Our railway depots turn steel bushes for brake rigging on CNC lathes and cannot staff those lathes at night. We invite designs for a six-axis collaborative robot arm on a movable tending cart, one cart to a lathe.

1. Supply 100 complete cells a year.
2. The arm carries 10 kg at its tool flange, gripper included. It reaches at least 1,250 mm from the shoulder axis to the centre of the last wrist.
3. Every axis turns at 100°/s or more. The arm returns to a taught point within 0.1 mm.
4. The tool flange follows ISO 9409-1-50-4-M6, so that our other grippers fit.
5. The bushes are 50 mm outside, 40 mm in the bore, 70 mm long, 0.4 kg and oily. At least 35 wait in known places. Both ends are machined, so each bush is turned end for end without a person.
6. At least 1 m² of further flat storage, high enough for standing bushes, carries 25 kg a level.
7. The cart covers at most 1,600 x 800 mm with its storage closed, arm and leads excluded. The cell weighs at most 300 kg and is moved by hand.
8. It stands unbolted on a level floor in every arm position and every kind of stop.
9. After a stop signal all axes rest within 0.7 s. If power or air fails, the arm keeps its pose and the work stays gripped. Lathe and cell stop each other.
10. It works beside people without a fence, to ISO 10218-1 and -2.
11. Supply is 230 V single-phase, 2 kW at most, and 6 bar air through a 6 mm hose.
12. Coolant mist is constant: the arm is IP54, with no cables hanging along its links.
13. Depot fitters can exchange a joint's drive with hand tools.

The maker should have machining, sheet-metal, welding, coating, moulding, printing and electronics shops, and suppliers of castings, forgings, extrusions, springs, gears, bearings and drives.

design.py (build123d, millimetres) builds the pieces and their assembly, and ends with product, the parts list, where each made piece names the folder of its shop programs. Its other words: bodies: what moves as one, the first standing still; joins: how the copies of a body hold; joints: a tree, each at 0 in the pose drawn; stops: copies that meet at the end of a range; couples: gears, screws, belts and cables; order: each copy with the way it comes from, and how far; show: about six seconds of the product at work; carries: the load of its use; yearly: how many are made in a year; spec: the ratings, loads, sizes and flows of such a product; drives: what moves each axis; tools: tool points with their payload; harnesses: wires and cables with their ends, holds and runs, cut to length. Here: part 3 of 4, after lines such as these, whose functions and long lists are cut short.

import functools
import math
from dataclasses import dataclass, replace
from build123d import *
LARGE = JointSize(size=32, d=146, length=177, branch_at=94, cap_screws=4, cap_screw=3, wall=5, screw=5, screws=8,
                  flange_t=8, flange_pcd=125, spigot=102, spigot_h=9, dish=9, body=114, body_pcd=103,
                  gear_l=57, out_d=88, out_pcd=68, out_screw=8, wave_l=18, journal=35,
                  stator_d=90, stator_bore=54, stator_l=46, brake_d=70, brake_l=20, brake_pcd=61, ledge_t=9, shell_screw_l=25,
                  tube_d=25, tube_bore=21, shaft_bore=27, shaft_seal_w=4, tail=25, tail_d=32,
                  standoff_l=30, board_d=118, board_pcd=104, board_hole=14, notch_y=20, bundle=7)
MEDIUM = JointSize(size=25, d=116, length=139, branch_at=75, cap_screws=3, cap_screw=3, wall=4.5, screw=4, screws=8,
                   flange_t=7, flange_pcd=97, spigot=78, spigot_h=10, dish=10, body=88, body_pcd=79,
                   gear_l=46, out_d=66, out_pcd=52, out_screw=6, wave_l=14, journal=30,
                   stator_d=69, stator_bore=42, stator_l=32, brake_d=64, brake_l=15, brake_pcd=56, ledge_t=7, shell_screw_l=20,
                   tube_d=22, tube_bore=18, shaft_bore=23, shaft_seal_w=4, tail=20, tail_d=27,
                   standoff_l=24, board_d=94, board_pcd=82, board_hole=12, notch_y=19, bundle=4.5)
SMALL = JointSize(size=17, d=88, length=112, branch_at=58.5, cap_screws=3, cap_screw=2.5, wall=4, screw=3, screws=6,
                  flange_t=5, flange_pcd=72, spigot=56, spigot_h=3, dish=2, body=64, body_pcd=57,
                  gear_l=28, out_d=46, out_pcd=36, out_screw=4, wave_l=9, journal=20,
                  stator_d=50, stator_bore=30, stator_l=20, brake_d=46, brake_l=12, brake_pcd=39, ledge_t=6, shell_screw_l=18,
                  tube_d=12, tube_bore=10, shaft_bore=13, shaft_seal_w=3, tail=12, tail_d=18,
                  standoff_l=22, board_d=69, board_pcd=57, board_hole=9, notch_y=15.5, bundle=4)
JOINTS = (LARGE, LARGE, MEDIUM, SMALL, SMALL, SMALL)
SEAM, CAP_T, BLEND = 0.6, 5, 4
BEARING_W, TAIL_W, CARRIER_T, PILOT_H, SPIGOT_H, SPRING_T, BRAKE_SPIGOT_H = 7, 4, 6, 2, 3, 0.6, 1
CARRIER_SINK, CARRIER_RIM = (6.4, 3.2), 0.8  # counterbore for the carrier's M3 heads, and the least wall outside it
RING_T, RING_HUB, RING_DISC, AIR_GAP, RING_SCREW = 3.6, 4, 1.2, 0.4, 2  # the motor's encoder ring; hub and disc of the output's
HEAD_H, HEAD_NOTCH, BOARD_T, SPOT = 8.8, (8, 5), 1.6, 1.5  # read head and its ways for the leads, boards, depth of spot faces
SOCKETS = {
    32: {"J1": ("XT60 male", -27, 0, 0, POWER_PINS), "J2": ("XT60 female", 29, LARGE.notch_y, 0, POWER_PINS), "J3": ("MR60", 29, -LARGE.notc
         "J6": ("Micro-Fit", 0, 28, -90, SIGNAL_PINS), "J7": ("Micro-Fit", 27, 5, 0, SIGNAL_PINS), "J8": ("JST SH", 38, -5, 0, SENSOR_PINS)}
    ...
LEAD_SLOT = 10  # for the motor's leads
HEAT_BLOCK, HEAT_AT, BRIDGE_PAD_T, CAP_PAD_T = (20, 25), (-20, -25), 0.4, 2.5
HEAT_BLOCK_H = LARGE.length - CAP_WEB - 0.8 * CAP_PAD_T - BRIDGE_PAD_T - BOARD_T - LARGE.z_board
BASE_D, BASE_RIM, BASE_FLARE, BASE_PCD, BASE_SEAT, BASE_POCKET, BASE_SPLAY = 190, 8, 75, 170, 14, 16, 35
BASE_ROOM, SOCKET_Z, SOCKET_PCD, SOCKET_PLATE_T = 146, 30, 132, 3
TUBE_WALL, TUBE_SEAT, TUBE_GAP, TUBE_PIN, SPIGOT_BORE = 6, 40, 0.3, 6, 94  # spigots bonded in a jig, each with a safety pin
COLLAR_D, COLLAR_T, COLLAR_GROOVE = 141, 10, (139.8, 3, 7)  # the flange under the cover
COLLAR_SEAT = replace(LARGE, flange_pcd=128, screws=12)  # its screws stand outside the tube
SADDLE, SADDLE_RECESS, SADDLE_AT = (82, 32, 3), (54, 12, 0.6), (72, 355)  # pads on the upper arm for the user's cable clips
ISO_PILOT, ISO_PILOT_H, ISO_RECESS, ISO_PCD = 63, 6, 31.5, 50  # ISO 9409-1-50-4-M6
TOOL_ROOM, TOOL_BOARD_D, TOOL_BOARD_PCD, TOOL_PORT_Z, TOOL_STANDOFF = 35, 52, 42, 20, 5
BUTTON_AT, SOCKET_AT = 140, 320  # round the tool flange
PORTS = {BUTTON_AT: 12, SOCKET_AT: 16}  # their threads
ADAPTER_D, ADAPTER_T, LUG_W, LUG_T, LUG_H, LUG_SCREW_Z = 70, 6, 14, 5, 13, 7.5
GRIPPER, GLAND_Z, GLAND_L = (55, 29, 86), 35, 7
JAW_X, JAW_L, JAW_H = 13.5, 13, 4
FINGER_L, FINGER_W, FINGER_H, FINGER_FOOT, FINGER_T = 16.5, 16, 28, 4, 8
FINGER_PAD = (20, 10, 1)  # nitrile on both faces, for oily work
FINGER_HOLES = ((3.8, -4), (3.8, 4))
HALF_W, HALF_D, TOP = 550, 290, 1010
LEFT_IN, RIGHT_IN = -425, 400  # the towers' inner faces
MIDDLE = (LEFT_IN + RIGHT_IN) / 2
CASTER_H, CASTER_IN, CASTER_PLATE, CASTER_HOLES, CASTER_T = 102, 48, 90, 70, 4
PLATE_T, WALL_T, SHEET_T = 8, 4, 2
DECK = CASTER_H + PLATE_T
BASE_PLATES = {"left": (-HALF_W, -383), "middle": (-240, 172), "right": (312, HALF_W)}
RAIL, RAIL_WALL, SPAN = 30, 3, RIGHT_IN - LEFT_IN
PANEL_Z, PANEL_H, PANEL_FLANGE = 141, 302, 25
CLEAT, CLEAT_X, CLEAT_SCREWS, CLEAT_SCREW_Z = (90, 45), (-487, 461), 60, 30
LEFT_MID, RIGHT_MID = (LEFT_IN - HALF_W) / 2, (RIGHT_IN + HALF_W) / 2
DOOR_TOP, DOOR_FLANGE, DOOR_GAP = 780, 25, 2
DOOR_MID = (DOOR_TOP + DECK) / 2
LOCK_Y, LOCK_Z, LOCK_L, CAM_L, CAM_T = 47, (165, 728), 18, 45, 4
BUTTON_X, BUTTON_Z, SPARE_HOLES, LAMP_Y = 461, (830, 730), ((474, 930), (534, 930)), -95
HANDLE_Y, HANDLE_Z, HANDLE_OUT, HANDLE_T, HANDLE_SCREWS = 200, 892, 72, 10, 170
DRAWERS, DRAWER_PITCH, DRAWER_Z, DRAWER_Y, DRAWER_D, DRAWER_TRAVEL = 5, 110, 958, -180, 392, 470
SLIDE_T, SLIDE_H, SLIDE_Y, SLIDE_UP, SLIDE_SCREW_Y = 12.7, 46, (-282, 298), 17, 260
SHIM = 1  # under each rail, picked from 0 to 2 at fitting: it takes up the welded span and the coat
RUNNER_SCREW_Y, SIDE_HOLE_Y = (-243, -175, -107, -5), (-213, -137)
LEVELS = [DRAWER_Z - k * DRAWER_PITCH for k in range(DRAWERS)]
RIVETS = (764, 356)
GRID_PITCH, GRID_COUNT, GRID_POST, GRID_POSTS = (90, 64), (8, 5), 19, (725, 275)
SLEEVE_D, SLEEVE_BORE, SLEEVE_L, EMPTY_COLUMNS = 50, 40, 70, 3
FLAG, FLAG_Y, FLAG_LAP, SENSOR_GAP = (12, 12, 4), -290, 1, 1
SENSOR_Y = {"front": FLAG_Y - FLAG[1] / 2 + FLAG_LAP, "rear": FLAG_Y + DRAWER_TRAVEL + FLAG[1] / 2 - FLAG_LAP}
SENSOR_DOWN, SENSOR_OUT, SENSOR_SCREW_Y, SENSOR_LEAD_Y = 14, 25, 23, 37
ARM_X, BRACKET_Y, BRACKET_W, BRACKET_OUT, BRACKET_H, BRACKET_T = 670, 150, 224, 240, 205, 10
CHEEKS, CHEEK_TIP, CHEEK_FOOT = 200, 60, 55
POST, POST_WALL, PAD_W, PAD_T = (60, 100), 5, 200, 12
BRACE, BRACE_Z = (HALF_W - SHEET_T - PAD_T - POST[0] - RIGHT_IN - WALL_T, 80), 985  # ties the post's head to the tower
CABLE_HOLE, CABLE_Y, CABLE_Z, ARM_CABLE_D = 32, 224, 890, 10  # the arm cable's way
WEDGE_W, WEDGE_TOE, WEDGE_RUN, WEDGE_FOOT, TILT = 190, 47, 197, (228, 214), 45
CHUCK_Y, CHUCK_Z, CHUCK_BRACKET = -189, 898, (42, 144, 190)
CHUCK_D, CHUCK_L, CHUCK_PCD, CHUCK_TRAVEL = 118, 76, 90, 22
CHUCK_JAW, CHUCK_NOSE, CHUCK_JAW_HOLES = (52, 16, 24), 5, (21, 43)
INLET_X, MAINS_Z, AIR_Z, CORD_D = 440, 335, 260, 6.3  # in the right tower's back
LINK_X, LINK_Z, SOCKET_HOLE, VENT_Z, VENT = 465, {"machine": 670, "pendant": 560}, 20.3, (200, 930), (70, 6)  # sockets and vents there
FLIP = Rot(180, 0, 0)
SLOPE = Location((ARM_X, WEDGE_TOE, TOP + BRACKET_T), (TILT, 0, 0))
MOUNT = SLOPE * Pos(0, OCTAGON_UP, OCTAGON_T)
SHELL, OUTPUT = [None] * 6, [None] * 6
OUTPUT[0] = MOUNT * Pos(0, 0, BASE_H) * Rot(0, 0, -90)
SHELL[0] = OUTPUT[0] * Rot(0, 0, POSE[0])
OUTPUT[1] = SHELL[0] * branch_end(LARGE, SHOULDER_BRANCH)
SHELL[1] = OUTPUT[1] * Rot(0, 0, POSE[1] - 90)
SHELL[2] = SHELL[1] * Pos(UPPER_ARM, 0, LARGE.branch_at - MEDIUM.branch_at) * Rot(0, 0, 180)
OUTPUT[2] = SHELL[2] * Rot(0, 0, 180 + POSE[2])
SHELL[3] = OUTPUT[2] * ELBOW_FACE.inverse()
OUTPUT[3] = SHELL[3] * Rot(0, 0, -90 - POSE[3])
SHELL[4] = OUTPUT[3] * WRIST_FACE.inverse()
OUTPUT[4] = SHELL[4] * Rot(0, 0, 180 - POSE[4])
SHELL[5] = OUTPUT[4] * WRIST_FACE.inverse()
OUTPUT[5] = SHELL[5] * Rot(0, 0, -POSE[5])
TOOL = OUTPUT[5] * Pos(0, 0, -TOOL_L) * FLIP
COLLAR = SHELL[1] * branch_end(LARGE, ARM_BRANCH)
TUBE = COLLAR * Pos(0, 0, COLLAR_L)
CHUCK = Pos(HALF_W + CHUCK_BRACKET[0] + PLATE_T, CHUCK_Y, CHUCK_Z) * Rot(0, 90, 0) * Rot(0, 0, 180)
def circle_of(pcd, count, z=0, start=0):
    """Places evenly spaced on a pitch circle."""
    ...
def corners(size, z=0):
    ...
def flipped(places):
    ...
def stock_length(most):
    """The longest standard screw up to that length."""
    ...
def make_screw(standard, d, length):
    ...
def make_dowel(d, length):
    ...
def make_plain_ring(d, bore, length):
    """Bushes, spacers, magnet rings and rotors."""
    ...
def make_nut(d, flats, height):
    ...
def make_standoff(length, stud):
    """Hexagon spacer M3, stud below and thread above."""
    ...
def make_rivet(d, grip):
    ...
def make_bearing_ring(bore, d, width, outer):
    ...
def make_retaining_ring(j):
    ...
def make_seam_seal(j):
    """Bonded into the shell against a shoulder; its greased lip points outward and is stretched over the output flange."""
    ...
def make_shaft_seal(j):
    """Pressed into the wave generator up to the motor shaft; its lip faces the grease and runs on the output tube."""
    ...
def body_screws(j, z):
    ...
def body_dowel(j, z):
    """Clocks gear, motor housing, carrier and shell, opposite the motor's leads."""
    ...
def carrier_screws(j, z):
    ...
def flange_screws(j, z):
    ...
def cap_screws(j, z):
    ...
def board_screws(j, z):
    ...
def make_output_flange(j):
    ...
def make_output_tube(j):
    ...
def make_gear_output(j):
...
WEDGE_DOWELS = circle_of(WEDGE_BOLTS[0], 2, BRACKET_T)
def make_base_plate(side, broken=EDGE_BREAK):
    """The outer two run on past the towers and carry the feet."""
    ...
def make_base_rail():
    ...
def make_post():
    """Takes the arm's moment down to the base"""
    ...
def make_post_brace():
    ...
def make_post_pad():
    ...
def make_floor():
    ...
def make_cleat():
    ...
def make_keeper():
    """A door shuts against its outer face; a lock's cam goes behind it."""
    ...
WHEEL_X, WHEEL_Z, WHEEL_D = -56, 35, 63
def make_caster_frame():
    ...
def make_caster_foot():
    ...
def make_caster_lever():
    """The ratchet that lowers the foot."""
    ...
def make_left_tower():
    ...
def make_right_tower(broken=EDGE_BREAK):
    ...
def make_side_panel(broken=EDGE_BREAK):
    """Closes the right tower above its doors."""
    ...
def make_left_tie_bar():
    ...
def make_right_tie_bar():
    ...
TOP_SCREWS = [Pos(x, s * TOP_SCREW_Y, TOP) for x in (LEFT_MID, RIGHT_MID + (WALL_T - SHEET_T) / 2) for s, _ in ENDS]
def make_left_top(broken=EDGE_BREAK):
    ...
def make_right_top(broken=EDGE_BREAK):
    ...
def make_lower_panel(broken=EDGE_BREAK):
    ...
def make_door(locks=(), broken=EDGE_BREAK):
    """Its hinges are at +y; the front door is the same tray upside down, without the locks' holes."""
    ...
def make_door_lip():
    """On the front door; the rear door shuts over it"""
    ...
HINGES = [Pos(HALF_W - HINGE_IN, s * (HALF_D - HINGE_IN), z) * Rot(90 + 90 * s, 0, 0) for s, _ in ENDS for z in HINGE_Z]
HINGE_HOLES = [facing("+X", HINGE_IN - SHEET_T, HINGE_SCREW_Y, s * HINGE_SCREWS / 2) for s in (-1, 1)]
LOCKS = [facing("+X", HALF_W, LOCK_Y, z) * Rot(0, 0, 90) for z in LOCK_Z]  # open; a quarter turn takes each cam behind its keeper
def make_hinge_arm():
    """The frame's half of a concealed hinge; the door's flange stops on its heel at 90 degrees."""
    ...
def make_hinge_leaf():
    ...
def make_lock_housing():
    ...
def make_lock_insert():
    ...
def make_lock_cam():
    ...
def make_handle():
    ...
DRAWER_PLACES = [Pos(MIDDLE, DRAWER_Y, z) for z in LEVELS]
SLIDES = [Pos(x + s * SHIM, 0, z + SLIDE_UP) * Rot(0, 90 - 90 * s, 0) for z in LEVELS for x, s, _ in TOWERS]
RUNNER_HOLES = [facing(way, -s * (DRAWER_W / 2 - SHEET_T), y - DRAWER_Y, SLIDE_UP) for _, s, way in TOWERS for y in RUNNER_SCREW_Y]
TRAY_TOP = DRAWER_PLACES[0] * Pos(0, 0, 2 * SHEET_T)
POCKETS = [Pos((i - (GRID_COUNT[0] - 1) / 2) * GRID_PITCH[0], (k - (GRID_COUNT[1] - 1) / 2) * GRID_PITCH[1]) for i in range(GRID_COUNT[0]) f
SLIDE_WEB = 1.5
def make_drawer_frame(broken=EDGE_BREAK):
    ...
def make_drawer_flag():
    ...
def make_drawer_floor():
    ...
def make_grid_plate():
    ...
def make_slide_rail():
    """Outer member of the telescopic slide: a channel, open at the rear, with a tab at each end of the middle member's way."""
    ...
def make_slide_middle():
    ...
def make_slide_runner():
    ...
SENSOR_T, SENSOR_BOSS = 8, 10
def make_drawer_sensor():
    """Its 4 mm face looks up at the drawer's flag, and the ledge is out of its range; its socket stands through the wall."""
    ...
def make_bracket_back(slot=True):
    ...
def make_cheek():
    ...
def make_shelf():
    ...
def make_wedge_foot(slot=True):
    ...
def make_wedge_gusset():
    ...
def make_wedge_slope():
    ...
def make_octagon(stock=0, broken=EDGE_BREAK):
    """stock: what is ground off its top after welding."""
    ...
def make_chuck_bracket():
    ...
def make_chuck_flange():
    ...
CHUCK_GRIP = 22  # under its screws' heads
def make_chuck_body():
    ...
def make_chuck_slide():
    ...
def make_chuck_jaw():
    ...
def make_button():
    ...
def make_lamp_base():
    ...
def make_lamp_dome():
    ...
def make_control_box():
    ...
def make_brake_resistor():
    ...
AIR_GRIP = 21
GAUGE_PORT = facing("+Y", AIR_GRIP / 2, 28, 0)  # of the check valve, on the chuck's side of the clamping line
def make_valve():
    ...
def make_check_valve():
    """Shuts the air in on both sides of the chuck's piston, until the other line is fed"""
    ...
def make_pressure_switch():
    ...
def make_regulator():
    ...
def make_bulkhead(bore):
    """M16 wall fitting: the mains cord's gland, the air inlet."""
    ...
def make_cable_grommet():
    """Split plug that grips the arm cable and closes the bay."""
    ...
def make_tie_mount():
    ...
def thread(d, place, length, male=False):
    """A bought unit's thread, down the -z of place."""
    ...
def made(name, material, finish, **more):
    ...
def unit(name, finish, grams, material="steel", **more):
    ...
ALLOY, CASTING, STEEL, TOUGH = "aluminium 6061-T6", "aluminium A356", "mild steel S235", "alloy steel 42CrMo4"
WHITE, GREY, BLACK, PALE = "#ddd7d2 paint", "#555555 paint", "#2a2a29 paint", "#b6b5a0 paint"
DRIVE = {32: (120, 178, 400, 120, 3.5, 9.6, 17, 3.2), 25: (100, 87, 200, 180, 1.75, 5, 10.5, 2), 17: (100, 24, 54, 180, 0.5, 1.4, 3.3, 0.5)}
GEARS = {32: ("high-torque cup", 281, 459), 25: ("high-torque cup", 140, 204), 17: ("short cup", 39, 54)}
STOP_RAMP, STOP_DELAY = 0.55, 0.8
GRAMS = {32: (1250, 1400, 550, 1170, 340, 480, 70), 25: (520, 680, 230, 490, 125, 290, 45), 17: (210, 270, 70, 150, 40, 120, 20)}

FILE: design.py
@functools.cache
def joint_parts(j):
    """name: (what it turns with, its function and sizes, its places in the joint, its line in the parts list), for one size of joint."""
    ratio, rated, _, _, torque, peak, _, holding = DRIVE[j.size]
    grams, b, n = GRAMS[j.size], j.journal, j.size
    kind, mean, most = GEARS[n]
    gear = f"hollow strain wave reducer size {n}, {kind}, {ratio}:1, {rated} N m rated, {mean} mean, {most} peak, flangeless, with crossed-roller bearing and its seal"
    motor = f"frameless brushless motor {j.stator_d} x {j.stator_l}, 48 V, {torque} N m rated, {peak} N m peak" + ", with a thermistor" * ("J8" in SOCKETS[n])
    brake = f"spring-applied brake {j.brake_d} mm, 48 V, {holding} N m, with centring recess and axial leads"
    bearing = f"thin-section ball bearing {6800 + b // 5}-2RS, {b} x {j.bearing_d} x {BEARING_W}"
    bearings = [Pos(0, 0, j.z_bearing), Pos(0, 0, j.z_carrier - PILOT_H)]
    tail = f"thin-section ball bearing {6701 if j is SMALL else 6700 + j.tail // 5}-ZZ, {j.tail} x {j.tail_d} x {TAIL_W}"
    here = [Location()]

    def at(z):
        return [Pos(0, 0, z)]

    def screws_of(side, places, d, length, standard="ISO4762"):
        return side, (make_screw, standard, d, length), places, {"bought": f"{standard} M{d}x{length}"}

    def screws(side, places, d, most, standard="ISO4762"):
        return screws_of(side, places, d, stock_length(most), standard)

    def set_screws(side, places, length):
        return side, (make_screw, "ISO4026", RING_SCREW, length), places, {"bought": f"ISO4026 M{RING_SCREW}x{length}"}

    def dowel(side, place, length):
        return side, (make_dowel, j.screw, length), [place * Pos(0, 0, -j.screw - 1)], {"bought": f"ISO2338 {j.screw}x{length}"}

    return {
        "Output flange": ("output", (make_output_flange, j), here, made(f"Output flange {n}", "steel C45", "nickel")),
        "Output tube": ("output", (make_output_tube, j), here, made(f"Output tube {n}", "steel C45", "nickel")),
        "Flange dowel": dowel("output", Pos(j.flange_pcd / 2, 0), 2 * j.screw + 2),
        "Flange screw": screws("output", flange_screws(j, j.flange_t), j.screw, j.flange_t + 2 * j.screw),
        "Output screw": screws("output", flipped(circle_of(j.out_pcd, j.screws, -j.spigot_h)), j.out_screw, j.spigot_h + j.z_gear + 2 * j.out_screw),
        "Seam seal": ("shell", (make_seam_seal, j), at(SEAM), made(f"Seam seal {n}", "rubber NBR", "black rubber")),
        "Grommet": ("output", (make_grommet, j), at(-j.spigot_h), unit(f"split cable grommet {j.tube_bore} x {j.bundle}", "black rubber", 2, "rubber NBR")),
        "Gear output": ("output", (make_gear_output, j), here,
                        unit(gear, "steel", grams[0], threads=[thread(j.out_screw, p, 2.25 * j.out_screw) for p in flipped(circle_of(j.out_pcd, j.screws, j.z_gear))])),
        "Output ring": ("output", (make_output_ring, j), at(j.z_ring), unit(f"axial magnetic encoder ring on a set-screw hub, absolute 20 bit, {j.tail + 18} mm", "dark grey steel", j.tail / 2,
                                                                            threads=[thread(RING_SCREW, p, 3.6) for p in output_ring_screws(j, length=3.6)])),
        "Output ring screw": set_screws("output", output_ring_screws(j, j.z_ring), 3),
        "Tail inner ring": ("output", (make_bearing_ring, j.tail, j.tail_d, TAIL_W, False), at(j.z_tail), unit(tail, "steel", j.tail * 0.12)),
        "Tail outer ring": ("shell", (make_bearing_ring, j.tail, j.tail_d, TAIL_W, True), at(j.z_tail), unit(tail, "steel", j.tail * 0.16)),
        "Motor shaft": ("rotor", (make_motor_shaft, j), here, made(f"Motor shaft {n}", TOUGH, "steel")),
        "Wave generator": ("rotor", (make_wave_generator, j), at(j.z_wave), unit(gear, "steel", grams[2])),
        "Shaft seal": ("rotor", (make_shaft_seal, j), at(j.z_wave), unit(f"rotary lip seal G {j.tube_d} x {b - 2} x {j.shaft_seal_w}", "black rubber", j.tube_d / 10, "rubber NBR")),
        "Rotor": ("rotor", (make_plain_ring, j.stator_bore - 1, b + 2, j.stator_l - 4), at(j.z_stator + 2), unit(motor, "nickel", grams[4])),
        "Inner ring": ("rotor", (make_bearing_ring, b, j.bearing_d, BEARING_W, False), bearings, unit(bearing, "steel", b * 0.35)),
        "Brake disc": ("rotor", (make_brake_disc, j), at(j.z_brake), unit(brake, "steel", grams[6])),
        "Motor ring": ("rotor", (make_motor_ring, j), at(j.z_encoder), unit(f"axial magnetic encoder ring on a set-screw hub, incremental, {b + 12} mm", "dark grey steel", 0.7 * b,
                                                                            threads=[thread(RING_SCREW, p, 7.5) for p in motor_ring_screws(j, length=7.5)])),
        "Motor ring screw": set_screws("rotor", motor_ring_screws(j, j.z_encoder), 5),
        "Gear case": ("shell", (make_gear_case, j), here, unit(gear, "steel", grams[1])),
        "Gear screw": screws("shell", flipped(body_screws(j, j.z_motor - gear_grip(j))), j.screw, gear_screw(j)),
        "Gear dowel": dowel("shell", body_dowel(j, j.z_motor), 2 * j.screw + 2),
        "Shell dowel": dowel("shell", body_dowel(j, j.z_carrier), stock_length(j.screw + CARRIER_T + j.ledge_t)),
        "Motor housing": ("shell", (make_motor_housing, j), here, made(f"Motor housing {n}", ALLOY, "aluminium")),
        "Stator": ("shell", (make_stator, j), at(j.z_stator), unit(motor, "copper", grams[3])),
        "Lead grommet": ("shell", (make_lead_grommet, j), here, unit(f"slide-in grommet for a {LEAD_SLOT} mm slot", "black rubber", 1, "silicone")),
        "Outer ring": ("shell", (make_bearing_ring, b, j.bearing_d, BEARING_W, True), bearings, unit(bearing, "steel", b * 0.55)),
        "Retaining ring": ("shell", (make_retaining_ring, j), at(j.z_bearing),
                           unit(f"flat-wire snap ring (circlip) for a {j.bearing_d} mm bore", "steel", 2, "spring steel", flexible=True)),
        "Wave spring": ("shell", (make_plain_ring, j.bearing_d - 0.4, j.bearing_d - 4, SPRING_T), at(j.z_carrier - PILOT_H + BEARING_W),
                        unit(f"wave washer for a {j.bearing_d} mm bearing, 1.5 mm free", "steel", 1, "spring steel", flexible=True)),
        "Bearing carrier": ("shell", (make_bearing_carrier, j), here, made(f"Bearing carrier {n}", ALLOY, "aluminium")),
        "Carrier screw": screws("shell", carrier_screws(j, j.z_ledge - CARRIER_SINK[1]), 3, 8),
        "Brake body": ("shell", (make_brake_body, j), at(j.z_brake), unit(brake, "zinc steel", grams[5], threads=[thread(2.5, p, 7) for p in circle_of(j.brake_pcd, 3, j.brake_l)])),
        "Brake screw": screws("shell", circle_of(j.brake_pcd, 3, j.z_head - 4, 60), j.cap_screw, j.brake_l + 5),
        "Read head": ("shell", (make_read_head, j), at(j.z_head),
                      unit(f"dual encoder read head {j.brake_d} mm with bearing seat, two opposed sensors on each face, SPI, 3.3 V", "black anodised aluminium", j.brake_d - 30, "aluminium")),
        "Head screw": screws("shell", circle_of(j.brake_pcd, 3, j.z_head + HEAD_H - 2.6), 2.5, 12),
        "Shell screw": screws_of("shell", body_screws(j, j.z_deck), j.screw, j.shell_screw_l),
        "Standoff": ("shell", (make_standoff, j.standoff_l, 5), board_screws(j, j.z_deck),
                     unit(f"hexagon standoff M3 x {j.standoff_l}, male-female", "brass", 4, "brass", threads=[thread(3, Location(), 5, True), thread(3, Pos(0, 0, j.standoff_l), 7)])),
        "Board screw": screws("shell", board_screws(j, j.z_board + BOARD_T), 3, 6),
        "Board grommet": ("shell", (make_board_grommet, j), at(j.z_board), unit(f"split cable grommet {j.board_hole} x {j.bundle}, flared", "black rubber", 1, "rubber NBR")),
        "Gasket": ("shell", (make_gasket, j), at(j.z_rim), made(f"Gasket {n}", "foam", "grey rubber")),
        "Cap": ("shell", (make_cap, j), at(j.length - CAP_T), made(f"Cap {n}", ALLOY, WHITE)),
        "Cap screw": screws("shell", cap_screws(j, j.length), j.cap_screw, 10, "ISO10642"),
    }


def fitted(name, j):
    """Every copy of that part, in the joints of size j."""
    side, (make, *sizes), places, _ = joint_parts(j)[name]
    frames, shape = OUTPUT if side == "output" else SHELL, make(*sizes)
    return [frames[k] * place * shape for k in range(6) if JOINTS[k] is j for place in places]


def copies(shape, places, lift=0):
    return [place * Pos(0, 0, lift) * shape for place in places]


JAWS = [TOOL * Rot(0, 0, a) * Pos(JAW_X, 0, ADAPTER_T + GRIPPER[2] + JAW_H) for a in (0, 180)]
FINGER_PADS = [jaw * facing(way, x, 0, FINGER_H - FINGER_PAD[0] / 2) for jaw in JAWS for way, x in (("+X", FINGER_L), ("-X", FINGER_L - FINGER_T))]
CHUCK_SLIDES = [CHUCK * Rot(0, 0, a) * Pos(0, 0, CHUCK_L + 2) for a in (0, 120, 240)]
BOARDS = [SHELL[k] * Pos(0, 0, j.z_board) for k, j in enumerate(JOINTS)]
HEAT_PLACES = [board * Pos(*HEAT_AT, BOARD_T) for board in BOARDS[:2]]
TOOL_POSTS = [OUTPUT[5] * place for place in circle_of(TOOL_BOARD_PCD, 2, -TOOL_ROOM, 90)]
SOCKET = MOUNT * Pos(0, 0, SOCKET_Z - SOCKET_PLATE_T)
BUTTONS = [facing("-Y", BUTTON_X, -HALF_D, z) for z in BUTTON_Z]
LAMP = Pos(RIGHT_MID, LAMP_Y, TOP)
INLETS = [facing("+Y", INLET_X, HALF_D, z) for z in (MAINS_Z, AIR_Z)]
SHELF = Pos(ARM_X, BRACKET_Y, TOP - BRACKET_T)
# Tie mounts on the bay's wall, as y, z and the bundle's angle from upright
TIES = {**{f"{end} {k + 1}": (y + SENSOR_LEAD_Y + math.copysign(12, y), z - SENSOR_DOWN - DRAWER_PITCH / 2, 0) for end, y in SENSOR_Y.items() for k, z in enumerate(LEVELS)},
        "lamp": (-200, 880, 0), "start": (-200, 760, 0), "stop": (-200, 640, 0), "arm high": (262, 730, 0), "arm middle": (262, 605, 0), "arm low": (262, 480, 0),
        **{name: (55, z, 90) for name, z in LINK_Z.items()},
        "air low": (30, 400, 0), "air high": (30, 490, 0), "pressure": (-10, 620, 0)}
TIE_MOUNTS = {name: facing("+X", BAY, y, z) * Rot(0, 0, -angle) for name, (y, z, angle) in TIES.items()}

if __name__ == "__main__":
    assembly = Compound(children=[
        *fitted("Output flange", LARGE),  # Output flange 32
        *fitted("Output tube", LARGE),  # Output tube 32
        *fitted("Flange dowel", LARGE),  # Flange dowel 32
        *fitted("Flange screw", LARGE),  # Flange screw 32
        *fitted("Output screw", LARGE),  # Output screw 32
        *fitted("Seam seal", LARGE),  # Seam seal 32
        *fitted("Grommet", LARGE),  # Grommet 32
        *fitted("Gear output", LARGE),  # Gear output 32
        *fitted("Output ring", LARGE),  # Output ring 32
        *fitted("Output ring screw", LARGE),  # Output ring screw 32
        *fitted("Tail inner ring", LARGE),  # Tail inner ring 32
        *fitted("Tail outer ring", LARGE),  # Tail outer ring 32
        *fitted("Motor shaft", LARGE),  # Motor shaft 32
        *fitted("Wave generator", LARGE),  # Wave generator 32
        *fitted("Shaft seal", LARGE),  # Shaft seal 32
        *fitted("Rotor", LARGE),  # Rotor 32
        *fitted("Inner ring", LARGE),  # Inner ring 32
        *fitted("Brake disc", LARGE),  # Brake disc 32
        *fitted("Motor ring", LARGE),  # Motor ring 32
        *fitted("Motor ring screw", LARGE),  # Motor ring screw 32
        *fitted("Gear case", LARGE),  # Gear case 32
        *fitted("Gear screw", LARGE),  # Gear screw 32
        *fitted("Gear dowel", LARGE),  # Gear dowel 32
        *fitted("Shell dowel", LARGE),  # Shell dowel 32
        *fitted("Motor housing", LARGE),  # Motor housing 32
        *fitted("Stator", LARGE),  # Stator 32
        *fitted("Lead grommet", LARGE),  # Lead grommet 32
        *fitted("Outer ring", LARGE),  # Outer ring 32
        *fitted("Retaining ring", LARGE),  # Retaining ring 32
        *fitted("Wave spring", LARGE),  # Wave spring 32
        *fitted("Bearing carrier", LARGE),  # Bearing carrier 32
        *fitted("Carrier screw", LARGE),  # Carrier screw 32
        *fitted("Brake body", LARGE),  # Brake body 32
        *fitted("Brake screw", LARGE),  # Brake screw 32
        *fitted("Read head", LARGE),  # Read head 32
        *fitted("Head screw", LARGE),  # Head screw 32
        *fitted("Shell screw", LARGE),  # Shell screw 32
        *fitted("Standoff", LARGE),  # Standoff 32
        *fitted("Board screw", LARGE),  # Board screw 32
        *fitted("Board grommet", LARGE),  # Board grommet 32
        *fitted("Gasket", LARGE),  # Gasket 32
        *fitted("Cap", LARGE),  # Cap 32
        *fitted("Cap screw", LARGE),  # Cap screw 32
        *fitted("Output flange", MEDIUM),  # Output flange 25
        *fitted("Output tube", MEDIUM),  # Output tube 25
        *fitted("Flange dowel", MEDIUM),  # Flange dowel 25
        *fitted("Flange screw", MEDIUM),  # Flange screw 25
        *fitted("Output screw", MEDIUM),  # Output screw 25
        *fitted("Seam seal", MEDIUM),  # Seam seal 25
        *fitted("Grommet", MEDIUM),  # Grommet 25
        *fitted("Gear output", MEDIUM),  # Gear output 25
        *fitted("Output ring", MEDIUM),  # Output ring 25
        *fitted("Output ring screw", MEDIUM),  # Output ring screw 25
        *fitted("Tail inner ring", MEDIUM),  # Tail inner ring 25
        *fitted("Tail outer ring", MEDIUM),  # Tail outer ring 25
        *fitted("Motor shaft", MEDIUM),  # Motor shaft 25
        *fitted("Wave generator", MEDIUM),  # Wave generator 25
        *fitted("Shaft seal", MEDIUM),  # Shaft seal 25
        *fitted("Rotor", MEDIUM),  # Rotor 25
        *fitted("Inner ring", MEDIUM),  # Inner ring 25
        *fitted("Brake disc", MEDIUM),  # Brake disc 25
        *fitted("Motor ring", MEDIUM),  # Motor ring 25
        *fitted("Motor ring screw", MEDIUM),  # Motor ring screw 25
        *fitted("Gear case", MEDIUM),  # Gear case 25
        *fitted("Gear screw", MEDIUM),  # Gear screw 25
        *fitted("Gear dowel", MEDIUM),  # Gear dowel 25
        *fitted("Shell dowel", MEDIUM),  # Shell dowel 25
        *fitted("Motor housing", MEDIUM),  # Motor housing 25
        *fitted("Stator", MEDIUM),  # Stator 25
        *fitted("Lead grommet", MEDIUM),  # Lead grommet 25
        *fitted("Outer ring", MEDIUM),  # Outer ring 25
        *fitted("Retaining ring", MEDIUM),  # Retaining ring 25
        *fitted("Wave spring", MEDIUM),  # Wave spring 25
        *fitted("Bearing carrier", MEDIUM),  # Bearing carrier 25
        *fitted("Carrier screw", MEDIUM),  # Carrier screw 25
        *fitted("Brake body", MEDIUM),  # Brake body 25
        *fitted("Brake screw", MEDIUM),  # Brake screw 25
        *fitted("Read head", MEDIUM),  # Read head 25
        *fitted("Head screw", MEDIUM),  # Head screw 25
        *fitted("Shell screw", MEDIUM),  # Shell screw 25
        *fitted("Standoff", MEDIUM),  # Standoff 25
        *fitted("Board screw", MEDIUM),  # Board screw 25
        *fitted("Board grommet", MEDIUM),  # Board grommet 25
        *fitted("Gasket", MEDIUM),  # Gasket 25
        *fitted("Cap", MEDIUM),  # Cap 25
        *fitted("Cap screw", MEDIUM),  # Cap screw 25
        *fitted("Output flange", SMALL),  # Output flange 17
        *fitted("Output tube", SMALL),  # Output tube 17
        *fitted("Flange dowel", SMALL),  # Flange dowel 17
        *fitted("Flange screw", SMALL),  # Flange screw 17
        *fitted("Output screw", SMALL),  # Output screw 17
        *fitted("Seam seal", SMALL),  # Seam seal 17
        *fitted("Grommet", SMALL),  # Grommet 17
        *fitted("Gear output", SMALL),  # Gear output 17
        *fitted("Output ring", SMALL),  # Output ring 17
        *fitted("Output ring screw", SMALL),  # Output ring screw 17
        *fitted("Tail inner ring", SMALL),  # Tail inner ring 17
        *fitted("Tail outer ring", SMALL),  # Tail outer ring 17
        *fitted("Motor shaft", SMALL),  # Motor shaft 17
        *fitted("Wave generator", SMALL),  # Wave generator 17
        *fitted("Shaft seal", SMALL),  # Shaft seal 17
        *fitted("Rotor", SMALL),  # Rotor 17
        *fitted("Inner ring", SMALL),  # Inner ring 17
        *fitted("Brake disc", SMALL),  # Brake disc 17
        *fitted("Motor ring", SMALL),  # Motor ring 17
        *fitted("Motor ring screw", SMALL),  # Motor ring screw 17
        *fitted("Gear case", SMALL),  # Gear case 17
        *fitted("Gear screw", SMALL),  # Gear screw 17
        *fitted("Gear dowel", SMALL),  # Gear dowel 17
        *fitted("Shell dowel", SMALL),  # Shell dowel 17
        *fitted("Motor housing", SMALL),  # Motor housing 17
        *fitted("Stator", SMALL),  # Stator 17
        *fitted("Lead grommet", SMALL),  # Lead grommet 17
        *fitted("Outer ring", SMALL),  # Outer ring 17

        *fitted("Retaining ring", SMALL),  # Retaining ring 17
        *fitted("Wave spring", SMALL),  # Wave spring 17
        *fitted("Bearing carrier", SMALL),  # Bearing carrier 17
        *fitted("Carrier screw", SMALL),  # Carrier screw 17
        *fitted("Brake body", SMALL),  # Brake body 17
        *fitted("Brake screw", SMALL),  # Brake screw 17
        *fitted("Read head", SMALL),  # Read head 17
        *fitted("Head screw", SMALL),  # Head screw 17
        *fitted("Shell screw", SMALL),  # Shell screw 17
        *fitted("Standoff", SMALL),  # Standoff 17
        *fitted("Board screw", SMALL),  # Board screw 17
        *fitted("Board grommet", SMALL),  # Board grommet 17
        *fitted("Gasket", SMALL),  # Gasket 17
        *fitted("Cap", SMALL),  # Cap 17
        *fitted("Cap screw", SMALL),  # Cap screw 17
        MOUNT * make_base(),  # Base-1
        SOCKET * make_socket_plate(),  # Socket plate-1
        SOCKET * make_base_socket(),  # Base socket-1
        SOCKET * Pos(0, 0, SOCKET_PLATE_T) * make_nut(20, 24, 4),  # Socket nut-1
        *copies(make_screw("ISO4762", 4, 10), [SOCKET * p for p in flipped(circle_of(SOCKET_PCD, 3))]),  # Socket plate screw
        *copies(make_screw("ISO4762", 8, 25), [MOUNT * p for p in circle_of(BASE_PCD, 4, BASE_SEAT, 45)]),  # Base bolt
        *copies(make_dowel(8, 16), [MOUNT * p for p in circle_of(BASE_PCD, 2, -7)]),  # Base dowel
        SHELL[0] * make_shoulder_shell(),  # Shoulder shell-1
        SHELL[1] * make_upper_arm_shell(),  # Upper arm shell-1
        COLLAR * make_collar(),  # Collar-1
        *copies(make_screw("ISO4762", 5, 20), [COLLAR * p for p in flange_screws(COLLAR_SEAT, COLLAR_T)]),  # Collar screw
        COLLAR * Pos(COLLAR_SEAT.flange_pcd / 2, 0, -6) * make_dowel(5, 12),  # Collar dowel-1
        COLLAR * make_collar_cover(),  # Collar cover-1
        *copies(make_saddle(), [TUBE * p for p in SADDLES]),  # Saddle
        *copies(make_screw("ISO10642", 3, 8), [TUBE * p for p in SADDLES], SADDLE[2] - SADDLE_RECESS[2]),  # Saddle screw
        TUBE * make_upper_arm_tube(),  # Upper arm tube-1
        *copies(make_dowel(TUBE_PIN, 12), [TUBE * p for p in TUBE_PINS], -12.1),  # Tube pin
        SHELL[2] * make_elbow_shell(),  # Elbow shell-1
        SHELL[3] * make_forearm(),  # Forearm-1
        *copies(make_wrist_shell(), SHELL[4:]),  # Wrist shell
        *copies(make_drive_board(LARGE), BOARDS[:2]),  # Arm drive board
        *copies(make_heat_block(BRIDGE_PAD_T), HEAT_PLACES),  # Bridge pad
        *copies(make_heat_block(), HEAT_PLACES, BRIDGE_PAD_T),  # Heat block
        *copies(make_heat_block(CAP_PAD_T), HEAT_PLACES, BRIDGE_PAD_T + HEAT_BLOCK_H),  # Cap pad
        BOARDS[2] * make_drive_board(MEDIUM),  # Elbow drive board-1
        *copies(make_drive_board(SMALL), BOARDS[3:]),  # Wrist drive board
        OUTPUT[5] * make_tool_flange(),  # Tool flange-1
        *copies(make_standoff(TOOL_STANDOFF, 5), TOOL_POSTS),  # Tool standoff
        OUTPUT[5] * Pos(0, 0, TOOL_STANDOFF - TOOL_ROOM) * make_tool_board(),  # Tool board-1
        *copies(make_screw("ISO4762", 3, 5), TOOL_POSTS, TOOL_STANDOFF + BOARD_T),  # Tool board screw
        OUTPUT[5] * tool_port(BUTTON_AT) * make_tool_button(),  # Tool button-1
        OUTPUT[5] * tool_port(SOCKET_AT) * make_tool_socket(),  # Tool socket-1
        TOOL * Pos(ISO_PCD / 2, 0, -6) * make_dowel(6, 10),  # Tool dowel-1
        TOOL * make_adapter(),  # Adapter-1
        *copies(make_screw("ISO10642", 6, 12), [TOOL * p for p in circle_of(ISO_PCD, 4, ADAPTER_T, 45)]),  # Adapter screw
        TOOL * Pos(0, 0, ADAPTER_T) * make_gripper_body(),  # Gripper body-1
        *copies(make_screw("ISO7380", 4, 10), [TOOL * p for p in LUG_SCREWS]),  # Gripper screw
        *copies(make_gripper_jaw(), JAWS),  # Gripper jaw
        *copies(make_finger(), JAWS),  # Finger
        *copies(make_finger_pad(), FINGER_PADS),  # Finger pad
        *copies(make_screw("ISO7380", 3, 10), [jaw * Pos(*at) for jaw in JAWS for at in FINGER_HOLES], FINGER_FOOT),  # Finger screw
        Pos(BASE_PLATES["left"][0], 0, CASTER_H) * make_base_plate("left"),  # Left base plate-1
        Pos(BASE_PLATES["middle"][0], 0, CASTER_H) * make_base_plate("middle"),  # Middle base plate-1
        Pos(BASE_PLATES["right"][0], 0, CASTER_H) * make_base_plate("right"),  # Right base plate-1
        *copies(make_base_rail(), [facing("+X", LEFT_IN + 1, s * (HALF_D - RAIL / 2), DECK + RAIL / 2) for s, _ in ENDS]),  # Base rail
        Pos(MIDDLE, 0, DECK + RAIL) * make_floor(),  # Floor-1
        *copies(make_cleat(), [Pos(x, s * (HALF_D - WALL_T - PLATE_T / 2), DECK) for x in CLEAT_X for s, _ in ENDS]),  # Cleat
        Pos(HALF_W - SHEET_T - PAD_T - POST[0] / 2, BRACKET_Y, DECK) * make_post(),  # Post-1
        BRACKET * Pos(-SHEET_T, 0) * make_post_pad(),  # Post pad-1
        Pos(BAY, BRACKET_Y, BRACE_Z) * make_post_brace(),  # Post brace-1
        *copies(make_keeper(), [Pos(HALF_W - SHEET_T, y, z) for y, z in ((-LOCK_Y, DECK), (LOCK_Y, DECK), (LOCK_Y - 18, DOOR_TOP - 18))]),  # Keeper
        *copies(make_caster_frame(), CASTERS),  # Caster frame
        *copies(make_plain_ring(WHEEL_D, 12, 29), [c * facing("+Y", WHEEL_X, -14.5, WHEEL_Z) for c in CASTERS]),  # Caster wheel
        *copies(make_caster_foot(), CASTERS),  # Caster foot
        *copies(make_caster_lever(), CASTERS),  # Caster lever
        *copies(make_screw("ISO4762", 8, 12), CASTER_SCREWS),  # Caster screw
        make_left_tower(),  # Left tower-1
        make_right_tower(),  # Right tower-1
        Pos(HALF_W, 0) * make_side_panel(),  # Side panel-1
        *copies(make_screw("ISO7380", 6, 10), FOOT_SCREWS),  # Tower screw
        *copies(make_left_tie_bar(), TOP_SCREWS[:2], -WALL_T),  # Left tie bar
        *copies(make_right_tie_bar(), TOP_SCREWS[2:], -WALL_T),  # Right tie bar
        Pos(LEFT_MID, 0, TOP) * make_left_top(),  # Left top-1
        Pos(RIGHT_MID, 0, TOP) * make_right_top(),  # Right top-1
        *copies(make_screw("ISO10642", 3, 8), TOP_SCREWS),  # Top screw
        *copies(make_lower_panel(), [Pos(MIDDLE, s * HALF_D, PANEL_Z) * Rot(0, 0, 90 + 90 * s) for s, _ in ENDS]),  # Lower panel
        *copies(make_handle(), [Pos(-HALF_W, s * HANDLE_Y, HANDLE_Z) for s, _ in ENDS]),  # Handle
        *copies(make_screw("ISO4762", 5, 12), HANDLE_HOLES),  # Handle screw
        Pos(HALF_W, 0, DOOR_MID) * FLIP * make_door(),  # Front door-1
        Pos(HALF_W, 0, DOOR_MID) * make_door(LOCK_Z),  # Rear door-1
        Pos(HALF_W - DOOR_FLANGE, 0, DOOR_MID) * make_door_lip(),  # Door lip-1
        *copies(make_hinge_arm(), HINGES),  # Hinge arm
        *copies(make_hinge_leaf(), HINGES),  # Hinge leaf
        *copies(make_screw("ISO7380", 5, 8), [hinge * hole for hinge in HINGES for hole in HINGE_HOLES], SHEET_T),  # Hinge screw
        *copies(make_lock_housing(), [LOCKS[0] * Rot(0, 0, -90), LOCKS[1]]),  # Lock housing
        *copies(make_lock_insert(), LOCKS),  # Lock insert
        *copies(make_lock_cam(), LOCKS, -LOCK_L),  # Lock cam
        *copies(make_screw("ISO7380", 6, 10), flipped(LOCKS), LOCK_L + CAM_T),  # Cam screw
        *copies(make_nut(22, 27, 5), flipped(LOCKS), SHEET_T),  # Lock nut
        *copies(make_slide_rail(), SLIDES),  # Slide rail
        *copies(make_slide_middle(), SLIDES),  # Slide middle
        *copies(make_slide_runner(), SLIDES),  # Slide runner
        *copies(make_plain_ring(16, 4.3, SHIM), SLIDE_HOLES),  # Slide shim
        *copies(make_screw("ISO7380", 4, 8), SLIDE_HOLES, SHIM + SLIDE_WEB),  # Slide screw
        *copies(make_drawer_frame(), DRAWER_PLACES),  # Drawer frame
        *copies(make_drawer_flag(), [Pos(RIGHT_IN - SENSOR_OUT, FLAG_Y, z) for z in LEVELS]),  # Drawer flag
        *copies(make_drawer_floor(), DRAWER_PLACES, SHEET_T),  # Drawer floor
        *copies(make_rivet(4, 2 * SHEET_T), [d * p for d in DRAWER_PLACES for p in corners(RIVETS, 2 * SHEET_T)]),  # Floor rivet
        *copies(make_screw("ISO7380", 4, 6), [d * p for d in DRAWER_PLACES for p in RUNNER_HOLES]),  # Runner screw
        *copies(make_plain_ring(8, 4.3, GRID_POST), [TRAY_TOP * p for p in corners(GRID_POSTS)]),  # Grid spacer
        TRAY_TOP * Pos(0, 0, GRID_POST) * make_grid_plate(),  # Grid plate-1
        *copies(make_screw("ISO7380", 4, 25), [TRAY_TOP * p for p in flipped(corners(GRID_POSTS, -SHEET_T))]),  # Grid screw
        *copies(make_plain_ring(SLEEVE_D, SLEEVE_BORE, SLEEVE_L), [TRAY_TOP * p for p in POCKETS[EMPTY_COLUMNS * GRID_COUNT[1]:]]),  # Sleeve
        *copies(make_drawer_sensor(), SENSOR_PLACES),  # Drawer sensor
        *copies(make_screw("ISO7380", 4, 12), SENSOR_HOLES, SENSOR_T),  # Sensor screw
        BRACKET * make_bracket_back(),  # Bracket back-1
        *copies(make_cheek(), [BRACKET * Pos(0, s * CHEEKS / 2) for s, _ in ENDS]),  # Cheek
        SHELF * make_shelf(),  # Shelf-1
        *copies(make_screw("ISO4762", 10, 25), [BRACKET * p for p in BRACKET_HOLES], BRACKET_T),  # Bracket bolt
        *copies(make_dowel(8, 20), [BRACKET * p for p in BRACKET_DOWELS], -PAD_T),  # Bracket dowel
        *copies(make_dowel(8, 16), [SHELF * p for p in WEDGE_DOWELS], -9),  # Wedge dowel
        SHELF * Pos(0, 0, BRACKET_T) * make_wedge_foot(),  # Wedge foot-1
        *copies(make_wedge_gusset(), [Pos(ARM_X + s * (WEDGE_W - PLATE_T) / 2, WEDGE_TOE, TOP + BRACKET_T) for s in (-1, 1)]),  # Wedge gusset
        SLOPE * make_wedge_slope(),  # Wedge slope-1
        MOUNT * make_octagon(),  # Octagon-1
        *copies(make_screw("ISO4762", 10, 20), [SHELF * p for p in flipped(WEDGE_HOLES)], BRACKET_T),  # Wedge bolt
        Pos(HALF_W, CHUCK_Y, CHUCK_Z) * make_chuck_bracket(),  # Chuck bracket-1
        CHUCK * make_chuck_flange(),  # Chuck flange-1
        CHUCK * make_chuck_body(),  # Chuck body-1
        *copies(make_screw("ISO4762", 8, 30), [CHUCK * p for p in circle_of(CHUCK_PCD, 3, CHUCK_GRIP, 60)]),  # Chuck bolt
        *copies(make_chuck_slide(), CHUCK_SLIDES),  # Chuck slide
        *copies(make_chuck_jaw(), CHUCK_SLIDES),  # Chuck jaw
        *copies(make_screw("ISO4762", 6, 25), [s * Pos(x, 0) for s in CHUCK_SLIDES for x in CHUCK_JAW_HOLES], CHUCK_JAW[2] - 8),  # Jaw screw
        BUTTONS[0] * make_button(),  # Start button-1
        BUTTONS[1] * make_button(),  # Stop button-1
        LAMP * make_lamp_base(),  # Lamp base-1
        LAMP * Pos(0, 0, 54) * make_lamp_dome(),  # Lamp dome-1
        *copies(make_nut(22, 27, 5), flipped([*BUTTONS, LAMP]), WALL_T),  # Panel nut
        CONTROLLER_PLACE * make_control_box(),  # Control box-1
        *copies(make_screw("ISO7380", 4, 6), BOX_HOLES, SHEET_T),  # Box screw
        RESISTOR_PLACE * make_brake_resistor(),  # Brake resistor-1
        LINK_SOCKETS["machine"] * make_base_socket(),  # Machine socket-1
        LINK_SOCKETS["pendant"] * make_base_socket(),  # Pendant socket-1
        *copies(make_nut(20, 24, 4), LINK_SOCKETS.values(), WALL_T),  # Wall socket nut
        VALVE_PLACE * make_valve(),  # Valve-1
        CHECK_VALVE_PLACE * make_check_valve(),  # Check valve-1
        CHECK_VALVE_PLACE * GAUGE_PORT * make_pressure_switch(),  # Pressure switch-1
        REGULATOR_PLACE * make_regulator(),  # Regulator-1
        *copies(make_screw("ISO4762", 4, 25), [u * p for u in AIR_UNITS for p in AIR_HOLES], AIR_GRIP),  # Air unit screw
        INLETS[0] * make_bulkhead(CORD_D),  # Mains gland-1
        INLETS[1] * make_bulkhead(4),  # Air inlet-1
        *copies(make_nut(16, 20, 4), flipped(INLETS), WALL_T),  # Inlet nut
        BRACKET * Pos(BRACKET_T, 0) * CABLE_WAY * make_cable_grommet(),  # Cable grommet-1
        *copies(make_tie_mount(), TIE_MOUNTS.values()),  # Tie mount
        EARTH * make_plain_ring(8, 4.3, 0.5),  # Earth lock washer-1
        EARTH * Pos(0, 0, 1.3) * make_screw("ISO7380", 4, 6),  # Earth screw-1
    ])


# ---------------------------------------------------------------- parts list
CASTER = "levelling caster 80F with ratchet lever, 500 kg"
SLIDE = "three-member telescopic ball-bearing slide, 580 mm, 470 mm travel, 45 kg, with a detent at both ends"
GRIPPER_UNIT = "electric servo gripper, parallel, 40 mm stroke, 50 N, 24 V, RS-485, with brake"
CHUCK_UNIT = "pneumatic long-stroke three-jaw chuck with a 100 mm cylinder, 6 bar"
HINGE, LOCK, SIGNAL = "concealed weld-on hinge, 90 degrees", "quarter-turn lock M22 with friction spring", "LED dome signal light 24 V 2 W"
MADE = {
    (CASTING, WHITE): ("Shoulder shell", "Upper arm shell", "Elbow shell", "Forearm", "Wrist shell"),
    (ALLOY, WHITE): ("Base", "Collar", "Upper arm tube", "Tool flange"),
    (ALLOY, "#4a4a4e anodised aluminium"): ("Adapter",),
    ("aluminium 7075-T6", "anodised aluminium"): ("Finger",),
    ("rubber NBR", "grey rubber"): ("Finger pad",),
    ("PA12", WHITE): ("Collar cover", "Saddle"),
    ("aluminium 5052-H32", "aluminium"): ("Socket plate",),
    ("aluminium 5052-H32", PALE): ("Drawer floor",),
    (ALLOY, "#8fbfa2 paint"): ("Grid plate",),
    (ALLOY, GREY): ("Handle",),
    ("FR4", "green plastic"): ("Arm drive board", "Elbow drive board", "Wrist drive board", "Tool board"),
    (ALLOY, "aluminium"): ("Heat block",),
    ("steel C45", "nickel"): ("Chuck jaw",),
    (STEEL, PALE): ("Left top", "Right top"),
    (STEEL, "#5c4c3f paint"): ("Front door", "Rear door", "Door lip"),
    (STEEL, BLACK): ("Bracket back", "Cheek", "Shelf"),
    (STEEL, "#47443e paint"): ("Wedge foot", "Wedge gusset", "Wedge slope", "Octagon"),
    (STEEL, GREY): ("Left base plate", "Middle base plate", "Right base plate", "Base rail", "Floor", "Cleat", "Post", "Post pad", "Post brace", "Keeper", "Left tower", "Right tower",
                    "Side panel", "Left tie bar", "Right tie bar", "Lower panel", "Drawer frame", "Drawer flag", "Chuck bracket", "Chuck flange"),
}
STANDARD = {
    "Socket plate screw": "ISO4762 M4x10", "Base bolt": "ISO4762 M8x25", "Base dowel": "ISO2338 8x16", "Collar screw": "ISO4762 M5x20", "Tube pin": "ISO2338 6x12",
    "Collar dowel": "ISO2338 5x12", "Saddle screw": "ISO10642 M3x8", "Bracket dowel": "ISO2338 8x20", "Wedge dowel": "ISO2338 8x16",
    "Tool board screw": "ISO4762 M3x5", "Tool dowel": "ISO2338 6x10", "Adapter screw": "ISO10642 M6x12", "Gripper screw": "ISO7380 M4x10", "Finger screw": "ISO7380 M3x10",
    "Caster screw": "ISO4762 M8x12", "Tower screw": "ISO7380 M6x10", "Top screw": "ISO10642 M3x8", "Handle screw": "ISO4762 M5x12",
    "Cam screw": "ISO7380 M6x10", "Slide screw": "ISO7380 M4x8", "Floor rivet": "RIVET 4x4", "Runner screw": "ISO7380 M4x6",
    "Grid screw": "ISO7380 M4x25", "Sensor screw": "ISO7380 M4x12", "Bracket bolt": "ISO4762 M10x25", "Wedge bolt": "ISO4762 M10x20", "Chuck bolt": "ISO4762 M8x30",
    "Jaw screw": "ISO4762 M6x25", "Box screw": "ISO7380 M4x6", "Air unit screw": "ISO4762 M4x25", "Earth screw": "ISO7380 M4x6",
}
ORIGIN = Location()
pieces = {
    **{f"{name} {j.size}": part[3] for j in (LARGE, MEDIUM, SMALL) for name, part in joint_parts(j).items()},
    **{name: made(name, *kind) for kind, names in MADE.items() for name in names},
    **{name: {"bought": size} for name, size in STANDARD.items()},
    "Hinge screw": {"bought": "ISO7380 M5x8", "finish": "zinc steel"},
    "Base socket": unit("M17 receptacle with leads, 8 poles, 14 A", "nickel", 40, "brass", threads=[thread(20, FLIP, 9, True)]),
    "Machine socket": unit("M17 receptacle with lead, 17 poles, 2 A", "nickel", 40, "brass", threads=[thread(20, FLIP, 9, True)]),
    "Pendant socket": unit("M17 receptacle with lead, 12 poles, 2 A, for Ethernet", "nickel", 40, "brass", threads=[thread(20, FLIP, 9, True)]),
    **dict.fromkeys(("Socket nut", "Wall socket nut"), unit("lock nut M20 x 1.5", "nickel", 6, "brass", threads=[thread(20, FLIP, 4)])),
    "Bridge pad": unit(f"insulating thermal pad 20 x 25 x {BRIDGE_PAD_T}, adhesive on both faces, 2 W/mK", "grey rubber", 0.5, "silicone"),
    "Cap pad": unit(f"soft thermal gap pad 20 x 25 x {CAP_PAD_T}, adhesive on one face, 5 W/mK", "grey rubber", 4, "silicone"),
    "Tool standoff": unit("hexagon standoff M3 x 5, male-female", "brass", 1, "brass", threads=[thread(3, ORIGIN, 5, True), thread(3, Pos(0, 0, TOOL_STANDOFF), 4.2)]),
    "Tool button": unit("flush push button M12, IP65", WHITE, 6, "aluminium", threads=[thread(12, ORIGIN, 11, True)]),
    "Tool socket": unit("M12 socket, 8 poles, 2 A, with an M16 x 1.5 shank", "nickel", 16, "brass", threads=[thread(PORTS[SOCKET_AT], ORIGIN, 8, True)]),
    "Gripper body": unit(GRIPPER_UNIT, "#85898a anodised aluminium", 370, "aluminium", threads=[thread(4, Pos(0, 0, -ADAPTER_T) * p * Pos(0, 0, -LUG_T), 8) for p in LUG_SCREWS]),
    "Gripper jaw": unit(GRIPPER_UNIT, "steel", 15, threads=[thread(3, Pos(*at), 7) for at in FINGER_HOLES]),
    "Caster frame": unit(CASTER, "#c9c2ba paint", 850, "aluminium"),
    "Caster wheel": unit(CASTER, "#c9c2ba plastic", 100, "PA6"),
    "Caster foot": unit(CASTER, "#b5aaa2 paint", 150, "aluminium"),
    "Caster lever": unit(CASTER, "chrome", 150),
    "Hinge arm": unit(HINGE, GREY, 60, STEEL),
    "Hinge leaf": unit(HINGE, GREY, 45, STEEL, threads=[thread(5, p, 5) for p in HINGE_HOLES]),
    "Lock housing": unit(LOCK, "chrome", 35, "zinc", threads=[thread(22, ORIGIN, LOCK_L - 0.1, True)]),
    "Lock insert": unit(LOCK, "chrome", 22, "zinc", threads=[thread(6, Pos(0, 0, 0.3 - LOCK_L - CAM_T) * FLIP, 11.7)]),
    "Lock cam": unit("straight cam 45 mm, 8 mm square", "zinc steel", 30),
    "Lock nut": unit("lock nut M22 x 1.5", "zinc steel", 10, threads=[thread(22, FLIP, 5)]),
    "Panel nut": unit("panel nut M22 x 1.5", "zinc steel", 10, threads=[thread(22, FLIP, 5)]),
    "Slide rail": unit(SLIDE, "zinc steel", 480),
    "Slide middle": unit(SLIDE, "zinc steel", 380),
    "Slide shim": unit(f"shim washer 4.3 x 16 x {SHIM}", "zinc steel", 1.5),
    "Slide runner": unit(SLIDE, "zinc steel", 130, threads=[thread(4, facing("+X", SLIDE_T, y, 0), SLIDE_T - 8) for y in RUNNER_SCREW_Y]),
    "Grid spacer": unit(f"round spacer 8 x 4.3 x {GRID_POST}", "aluminium", 2, "aluminium"),
    "Sleeve": unit("workpiece, steel sleeve 50 x 40 x 70", "#6f705c steel", 388, prop=True),
    "Drawer sensor": unit("inductive proximity sensor, 4 mm face, 1.5 mm range, PNP, 24 V, M5 socket", "nickel", 25, "zinc"),
    "Chuck body": unit(CHUCK_UNIT, "polished aluminium", 2500, "aluminium"),
    "Chuck slide": unit(CHUCK_UNIT, "steel", 115, threads=[thread(6, Pos(x, 0), 12) for x in CHUCK_JAW_HOLES]),
    "Start button": unit("push button 22 mm, one make contact, 24 V", "#4a4442 steel", 45, threads=[thread(22, ORIGIN, 16, True)]),
    "Stop button": unit("latching stop button 22 mm, two break contacts, 24 V", "#4a4442 steel", 50, threads=[thread(22, ORIGIN, 16, True)]),
    "Lamp base": unit(SIGNAL, "#303030 plastic", 140, "PC", threads=[thread(22, ORIGIN, 16, True)]),
    "Lamp dome": unit(SIGNAL, "#8b8d96 chrome", 20, "PC"),
    "Control box": unit(f"robot control box 230 V 2 kW with mains switch and fuse, 48 V and 24 V supplies, 15.5 F capacitor buffer for both, brake chopper, safety relays with {STOP_DELAY} s delay", "zinc steel", 4000),
    "Brake resistor": unit("aluminium-clad brake resistor 2.2 ohm, 1.3 kJ a pulse, with thermal fuse and leads", "aluminium", 240, "aluminium"),
    "Valve": unit("5/2 double-solenoid valve G1/8, detented, 24 V 2 W, with lead, silencers and push-in fittings", "aluminium", 220, "aluminium"),
    "Check valve": unit("double pilot-operated check valve G1/8 with hand release, M5 gauge port and push-in fittings", "aluminium", 110, "aluminium", threads=[thread(5, GAUGE_PORT, 6)]),
    "Pressure switch": unit("pressure switch M5, set to 4.5 bar, PNP, 24 V, with lead", "nickel", 30, "brass", threads=[thread(5, ORIGIN, 5, True)]),
    "Regulator": unit("filter-regulator G1/8 with lockable shut-off and push-in fittings", "grey plastic", 250, "aluminium"),
    "Mains gland": unit("cable gland M16 for a 6.3 mm cord", "black plastic", 10, "PA6", threads=[thread(16, ORIGIN, 9, True)]),
    "Air inlet": unit("bulkhead push-in fitting M16 for 6 mm hose", "nickel", 30, "brass", threads=[thread(16, ORIGIN, 9, True)]),
    "Inlet nut": unit("lock nut M16 x 1.5", "nickel", 5, "brass", threads=[thread(16, FLIP, 4)]),
    "Earth lock washer": unit("toothed lock washer DIN 6798 M4", "zinc steel", 0.15, "spring steel"),
    "Cable grommet": unit(f"split cable grommet {CABLE_HOLE} x {ARM_CABLE_D}", "black rubber", 26, "rubber NBR"),
    "Tie mount": unit("self-adhesive cable tie mount 20 x 20", "black plastic", 1, "PA6"),
}


# ---------------------------------------------------------------- bodies, joins and joints
def numbered(name, count, batch=0):
    """The names of one batch of copies."""
    return [f"{name}-{batch * count + n + 1}" for n in range(count)]


def of_joint(k, *names):
    """The copies of those parts in joint k."""
    j = JOINTS[k]
    return [copy for name in names for copy in numbered(f"{name} {j.size}", len(joint_parts(j)[name][2]), JOINTS[:k].count(j))]


def turning_with(k, side):
    return of_joint(k, *(name for name, part in joint_parts(JOINTS[k]).items() if part[0] == side))


def point(frame, *at):
    return tuple((frame * Pos(*at)).position) if at else tuple(frame.position)


def way(frame, x=0, y=0, z=0):
    return tuple(Vector(point(frame, x, y, z)) - frame.position)


AXES = ("J1 base", "J2 shoulder", "J3 elbow", "J4 wrist 1", "J5 wrist 2", "J6 wrist 3")
LINKS = ("cart", "shoulder", "upper arm", "forearm", "wrist 1", "wrist 2", "tool")
SHELL_LINK, OUTPUT_LINK = (1, 2, 2, 3, 4, 5), (0, 1, 3, 4, 5, 6)
SHELL_COPY = ("Shoulder shell-1", "Upper arm shell-1", "Elbow shell-1", "Forearm-1", "Wrist shell-1", "Wrist shell-2")
OUTPUT_COPY = ("Base-1", "Shoulder shell-1", "Forearm-1", "Wrist shell-1", "Wrist shell-2", "Tool flange-1")
BOARD_COPY = (*numbered("Arm drive board", 2), "Elbow drive board-1", *numbered("Wrist drive board", 3))
SLEEVES = numbered("Sleeve", (GRID_COUNT[0] - EMPTY_COLUMNS) * GRID_COUNT[1])
PICKED = -4 * GRID_COUNT[1]  # the sleeve that the arm takes next

bodies = {link: [] for link in LINKS}
bodies["upper arm"] += ["Collar-1", "Collar dowel-1", "Collar cover-1", "Upper arm tube-1", *numbered("Collar screw", COLLAR_SEAT.screws), *numbered("Tube pin", 2),
                        *numbered("Saddle", 2), *numbered("Saddle screw", 2)]
bodies["tool"] += ["Tool flange-1", "Tool board-1", "Tool button-1", "Tool socket-1", "Tool dowel-1", "Adapter-1", "Gripper body-1", *numbered("Tool standoff", 2),
                   *numbered("Tool board screw", 2), *numbered("Adapter screw", 4), *numbered("Gripper screw", 2)]
joins = [["Cable grommet-1", "Bracket back-1", "press"], ["Collar-1", "Upper arm tube-1", "glue"], ["Elbow shell-1", "Upper arm tube-1", "glue"], ["Tool dowel-1", "Adapter-1", "press"],
         *([pin, "Upper arm tube-1", "press"] for pin in numbered("Tube pin", 2)), *([pin, "Octagon-1", "press"] for pin in numbered("Base dowel", 2)),
         ["Collar dowel-1", "Upper arm shell-1", "press"], ["Collar cover-1", "Collar-1", "snap"],
         *([pin, "Post pad-1", "press"] for pin in numbered("Bracket dowel", 2)), *([pin, "Shelf-1", "press"] for pin in numbered("Wedge dowel", 2)),
         *([sleeve, "Drawer floor-1", "rests"] for sleeve in SLEEVES if sleeve != SLEEVES[PICKED]),
         *([mount, "Right tower-1", "glue"] for mount in numbered("Tie mount", len(TIES)))]

# MIG fillets, stitched on sheet. Base, towers and lower panels are one box, which takes the arm's moment; the cleats' screws locate the towers.
# Dowel holes are reamed after welding, and the bolting faces from post pad to octagon are masked from the powder.
WELDS = {
    "Left base plate-1": ["Base rail-1", "Base rail-2", "Cleat-1", "Cleat-2"],
    "Middle base plate-1": ["Base rail-1", "Base rail-2"],
    "Right base plate-1": ["Base rail-1", "Base rail-2", "Cleat-3", "Cleat-4", "Post-1", "Keeper-1", "Keeper-2"],
    "Floor-1": ["Base rail-1", "Base rail-2"],
    "Post-1": ["Post pad-1", "Post brace-1"],
    "Post brace-1": ["Right tower-1"],
    "Left tower-1": ["Left base plate-1", *numbered("Lower panel", 2), *numbered("Left tie bar", 2)],
    "Right tower-1": ["Right base plate-1", *numbered("Lower panel", 2), "Side panel-1", *numbered("Right tie bar", 2), *numbered("Hinge arm", 4)],
    "Side panel-1": ["Keeper-3", "Chuck bracket-1", *numbered("Right tie bar", 2)],
    "Chuck bracket-1": ["Chuck flange-1"],
    "Front door-1": ["Door lip-1"],
    "Bracket back-1": ["Cheek-1", "Cheek-2", "Shelf-1"],
    "Shelf-1": ["Cheek-1", "Cheek-2"],
    "Wedge foot-1": numbered("Wedge gusset", 2),
    "Wedge slope-1": [*numbered("Wedge gusset", 2), "Octagon-1"],
    **{f"Drawer frame-{k + 1}": [f"Drawer flag-{k + 1}"] for k in range(DRAWERS)},
}
joins += [[a, b, "weld"] for a, others in WELDS.items() for b in others]
CARTRIDGE_JOINS = (("Output tube", "Output flange", "glue"), ("Lead grommet", "Motor housing", "glue"), ("Grommet", "Output tube", "press"), ("Tail outer ring", "Read head", "glue"),
                   ("Stator", "Motor housing", "glue"), ("Rotor", "Motor shaft", "glue"), ("Shaft seal", "Wave generator", "press"), ("Inner ring", "Motor shaft", "press"),
                   ("Wave generator", "Motor shaft", "press"), ("Brake disc", "Motor shaft", "press"), ("Gear dowel", "Gear case", "press"), ("Shell dowel", "Motor housing", "press"))
joints, stops, couples, drives = [], [], [], []
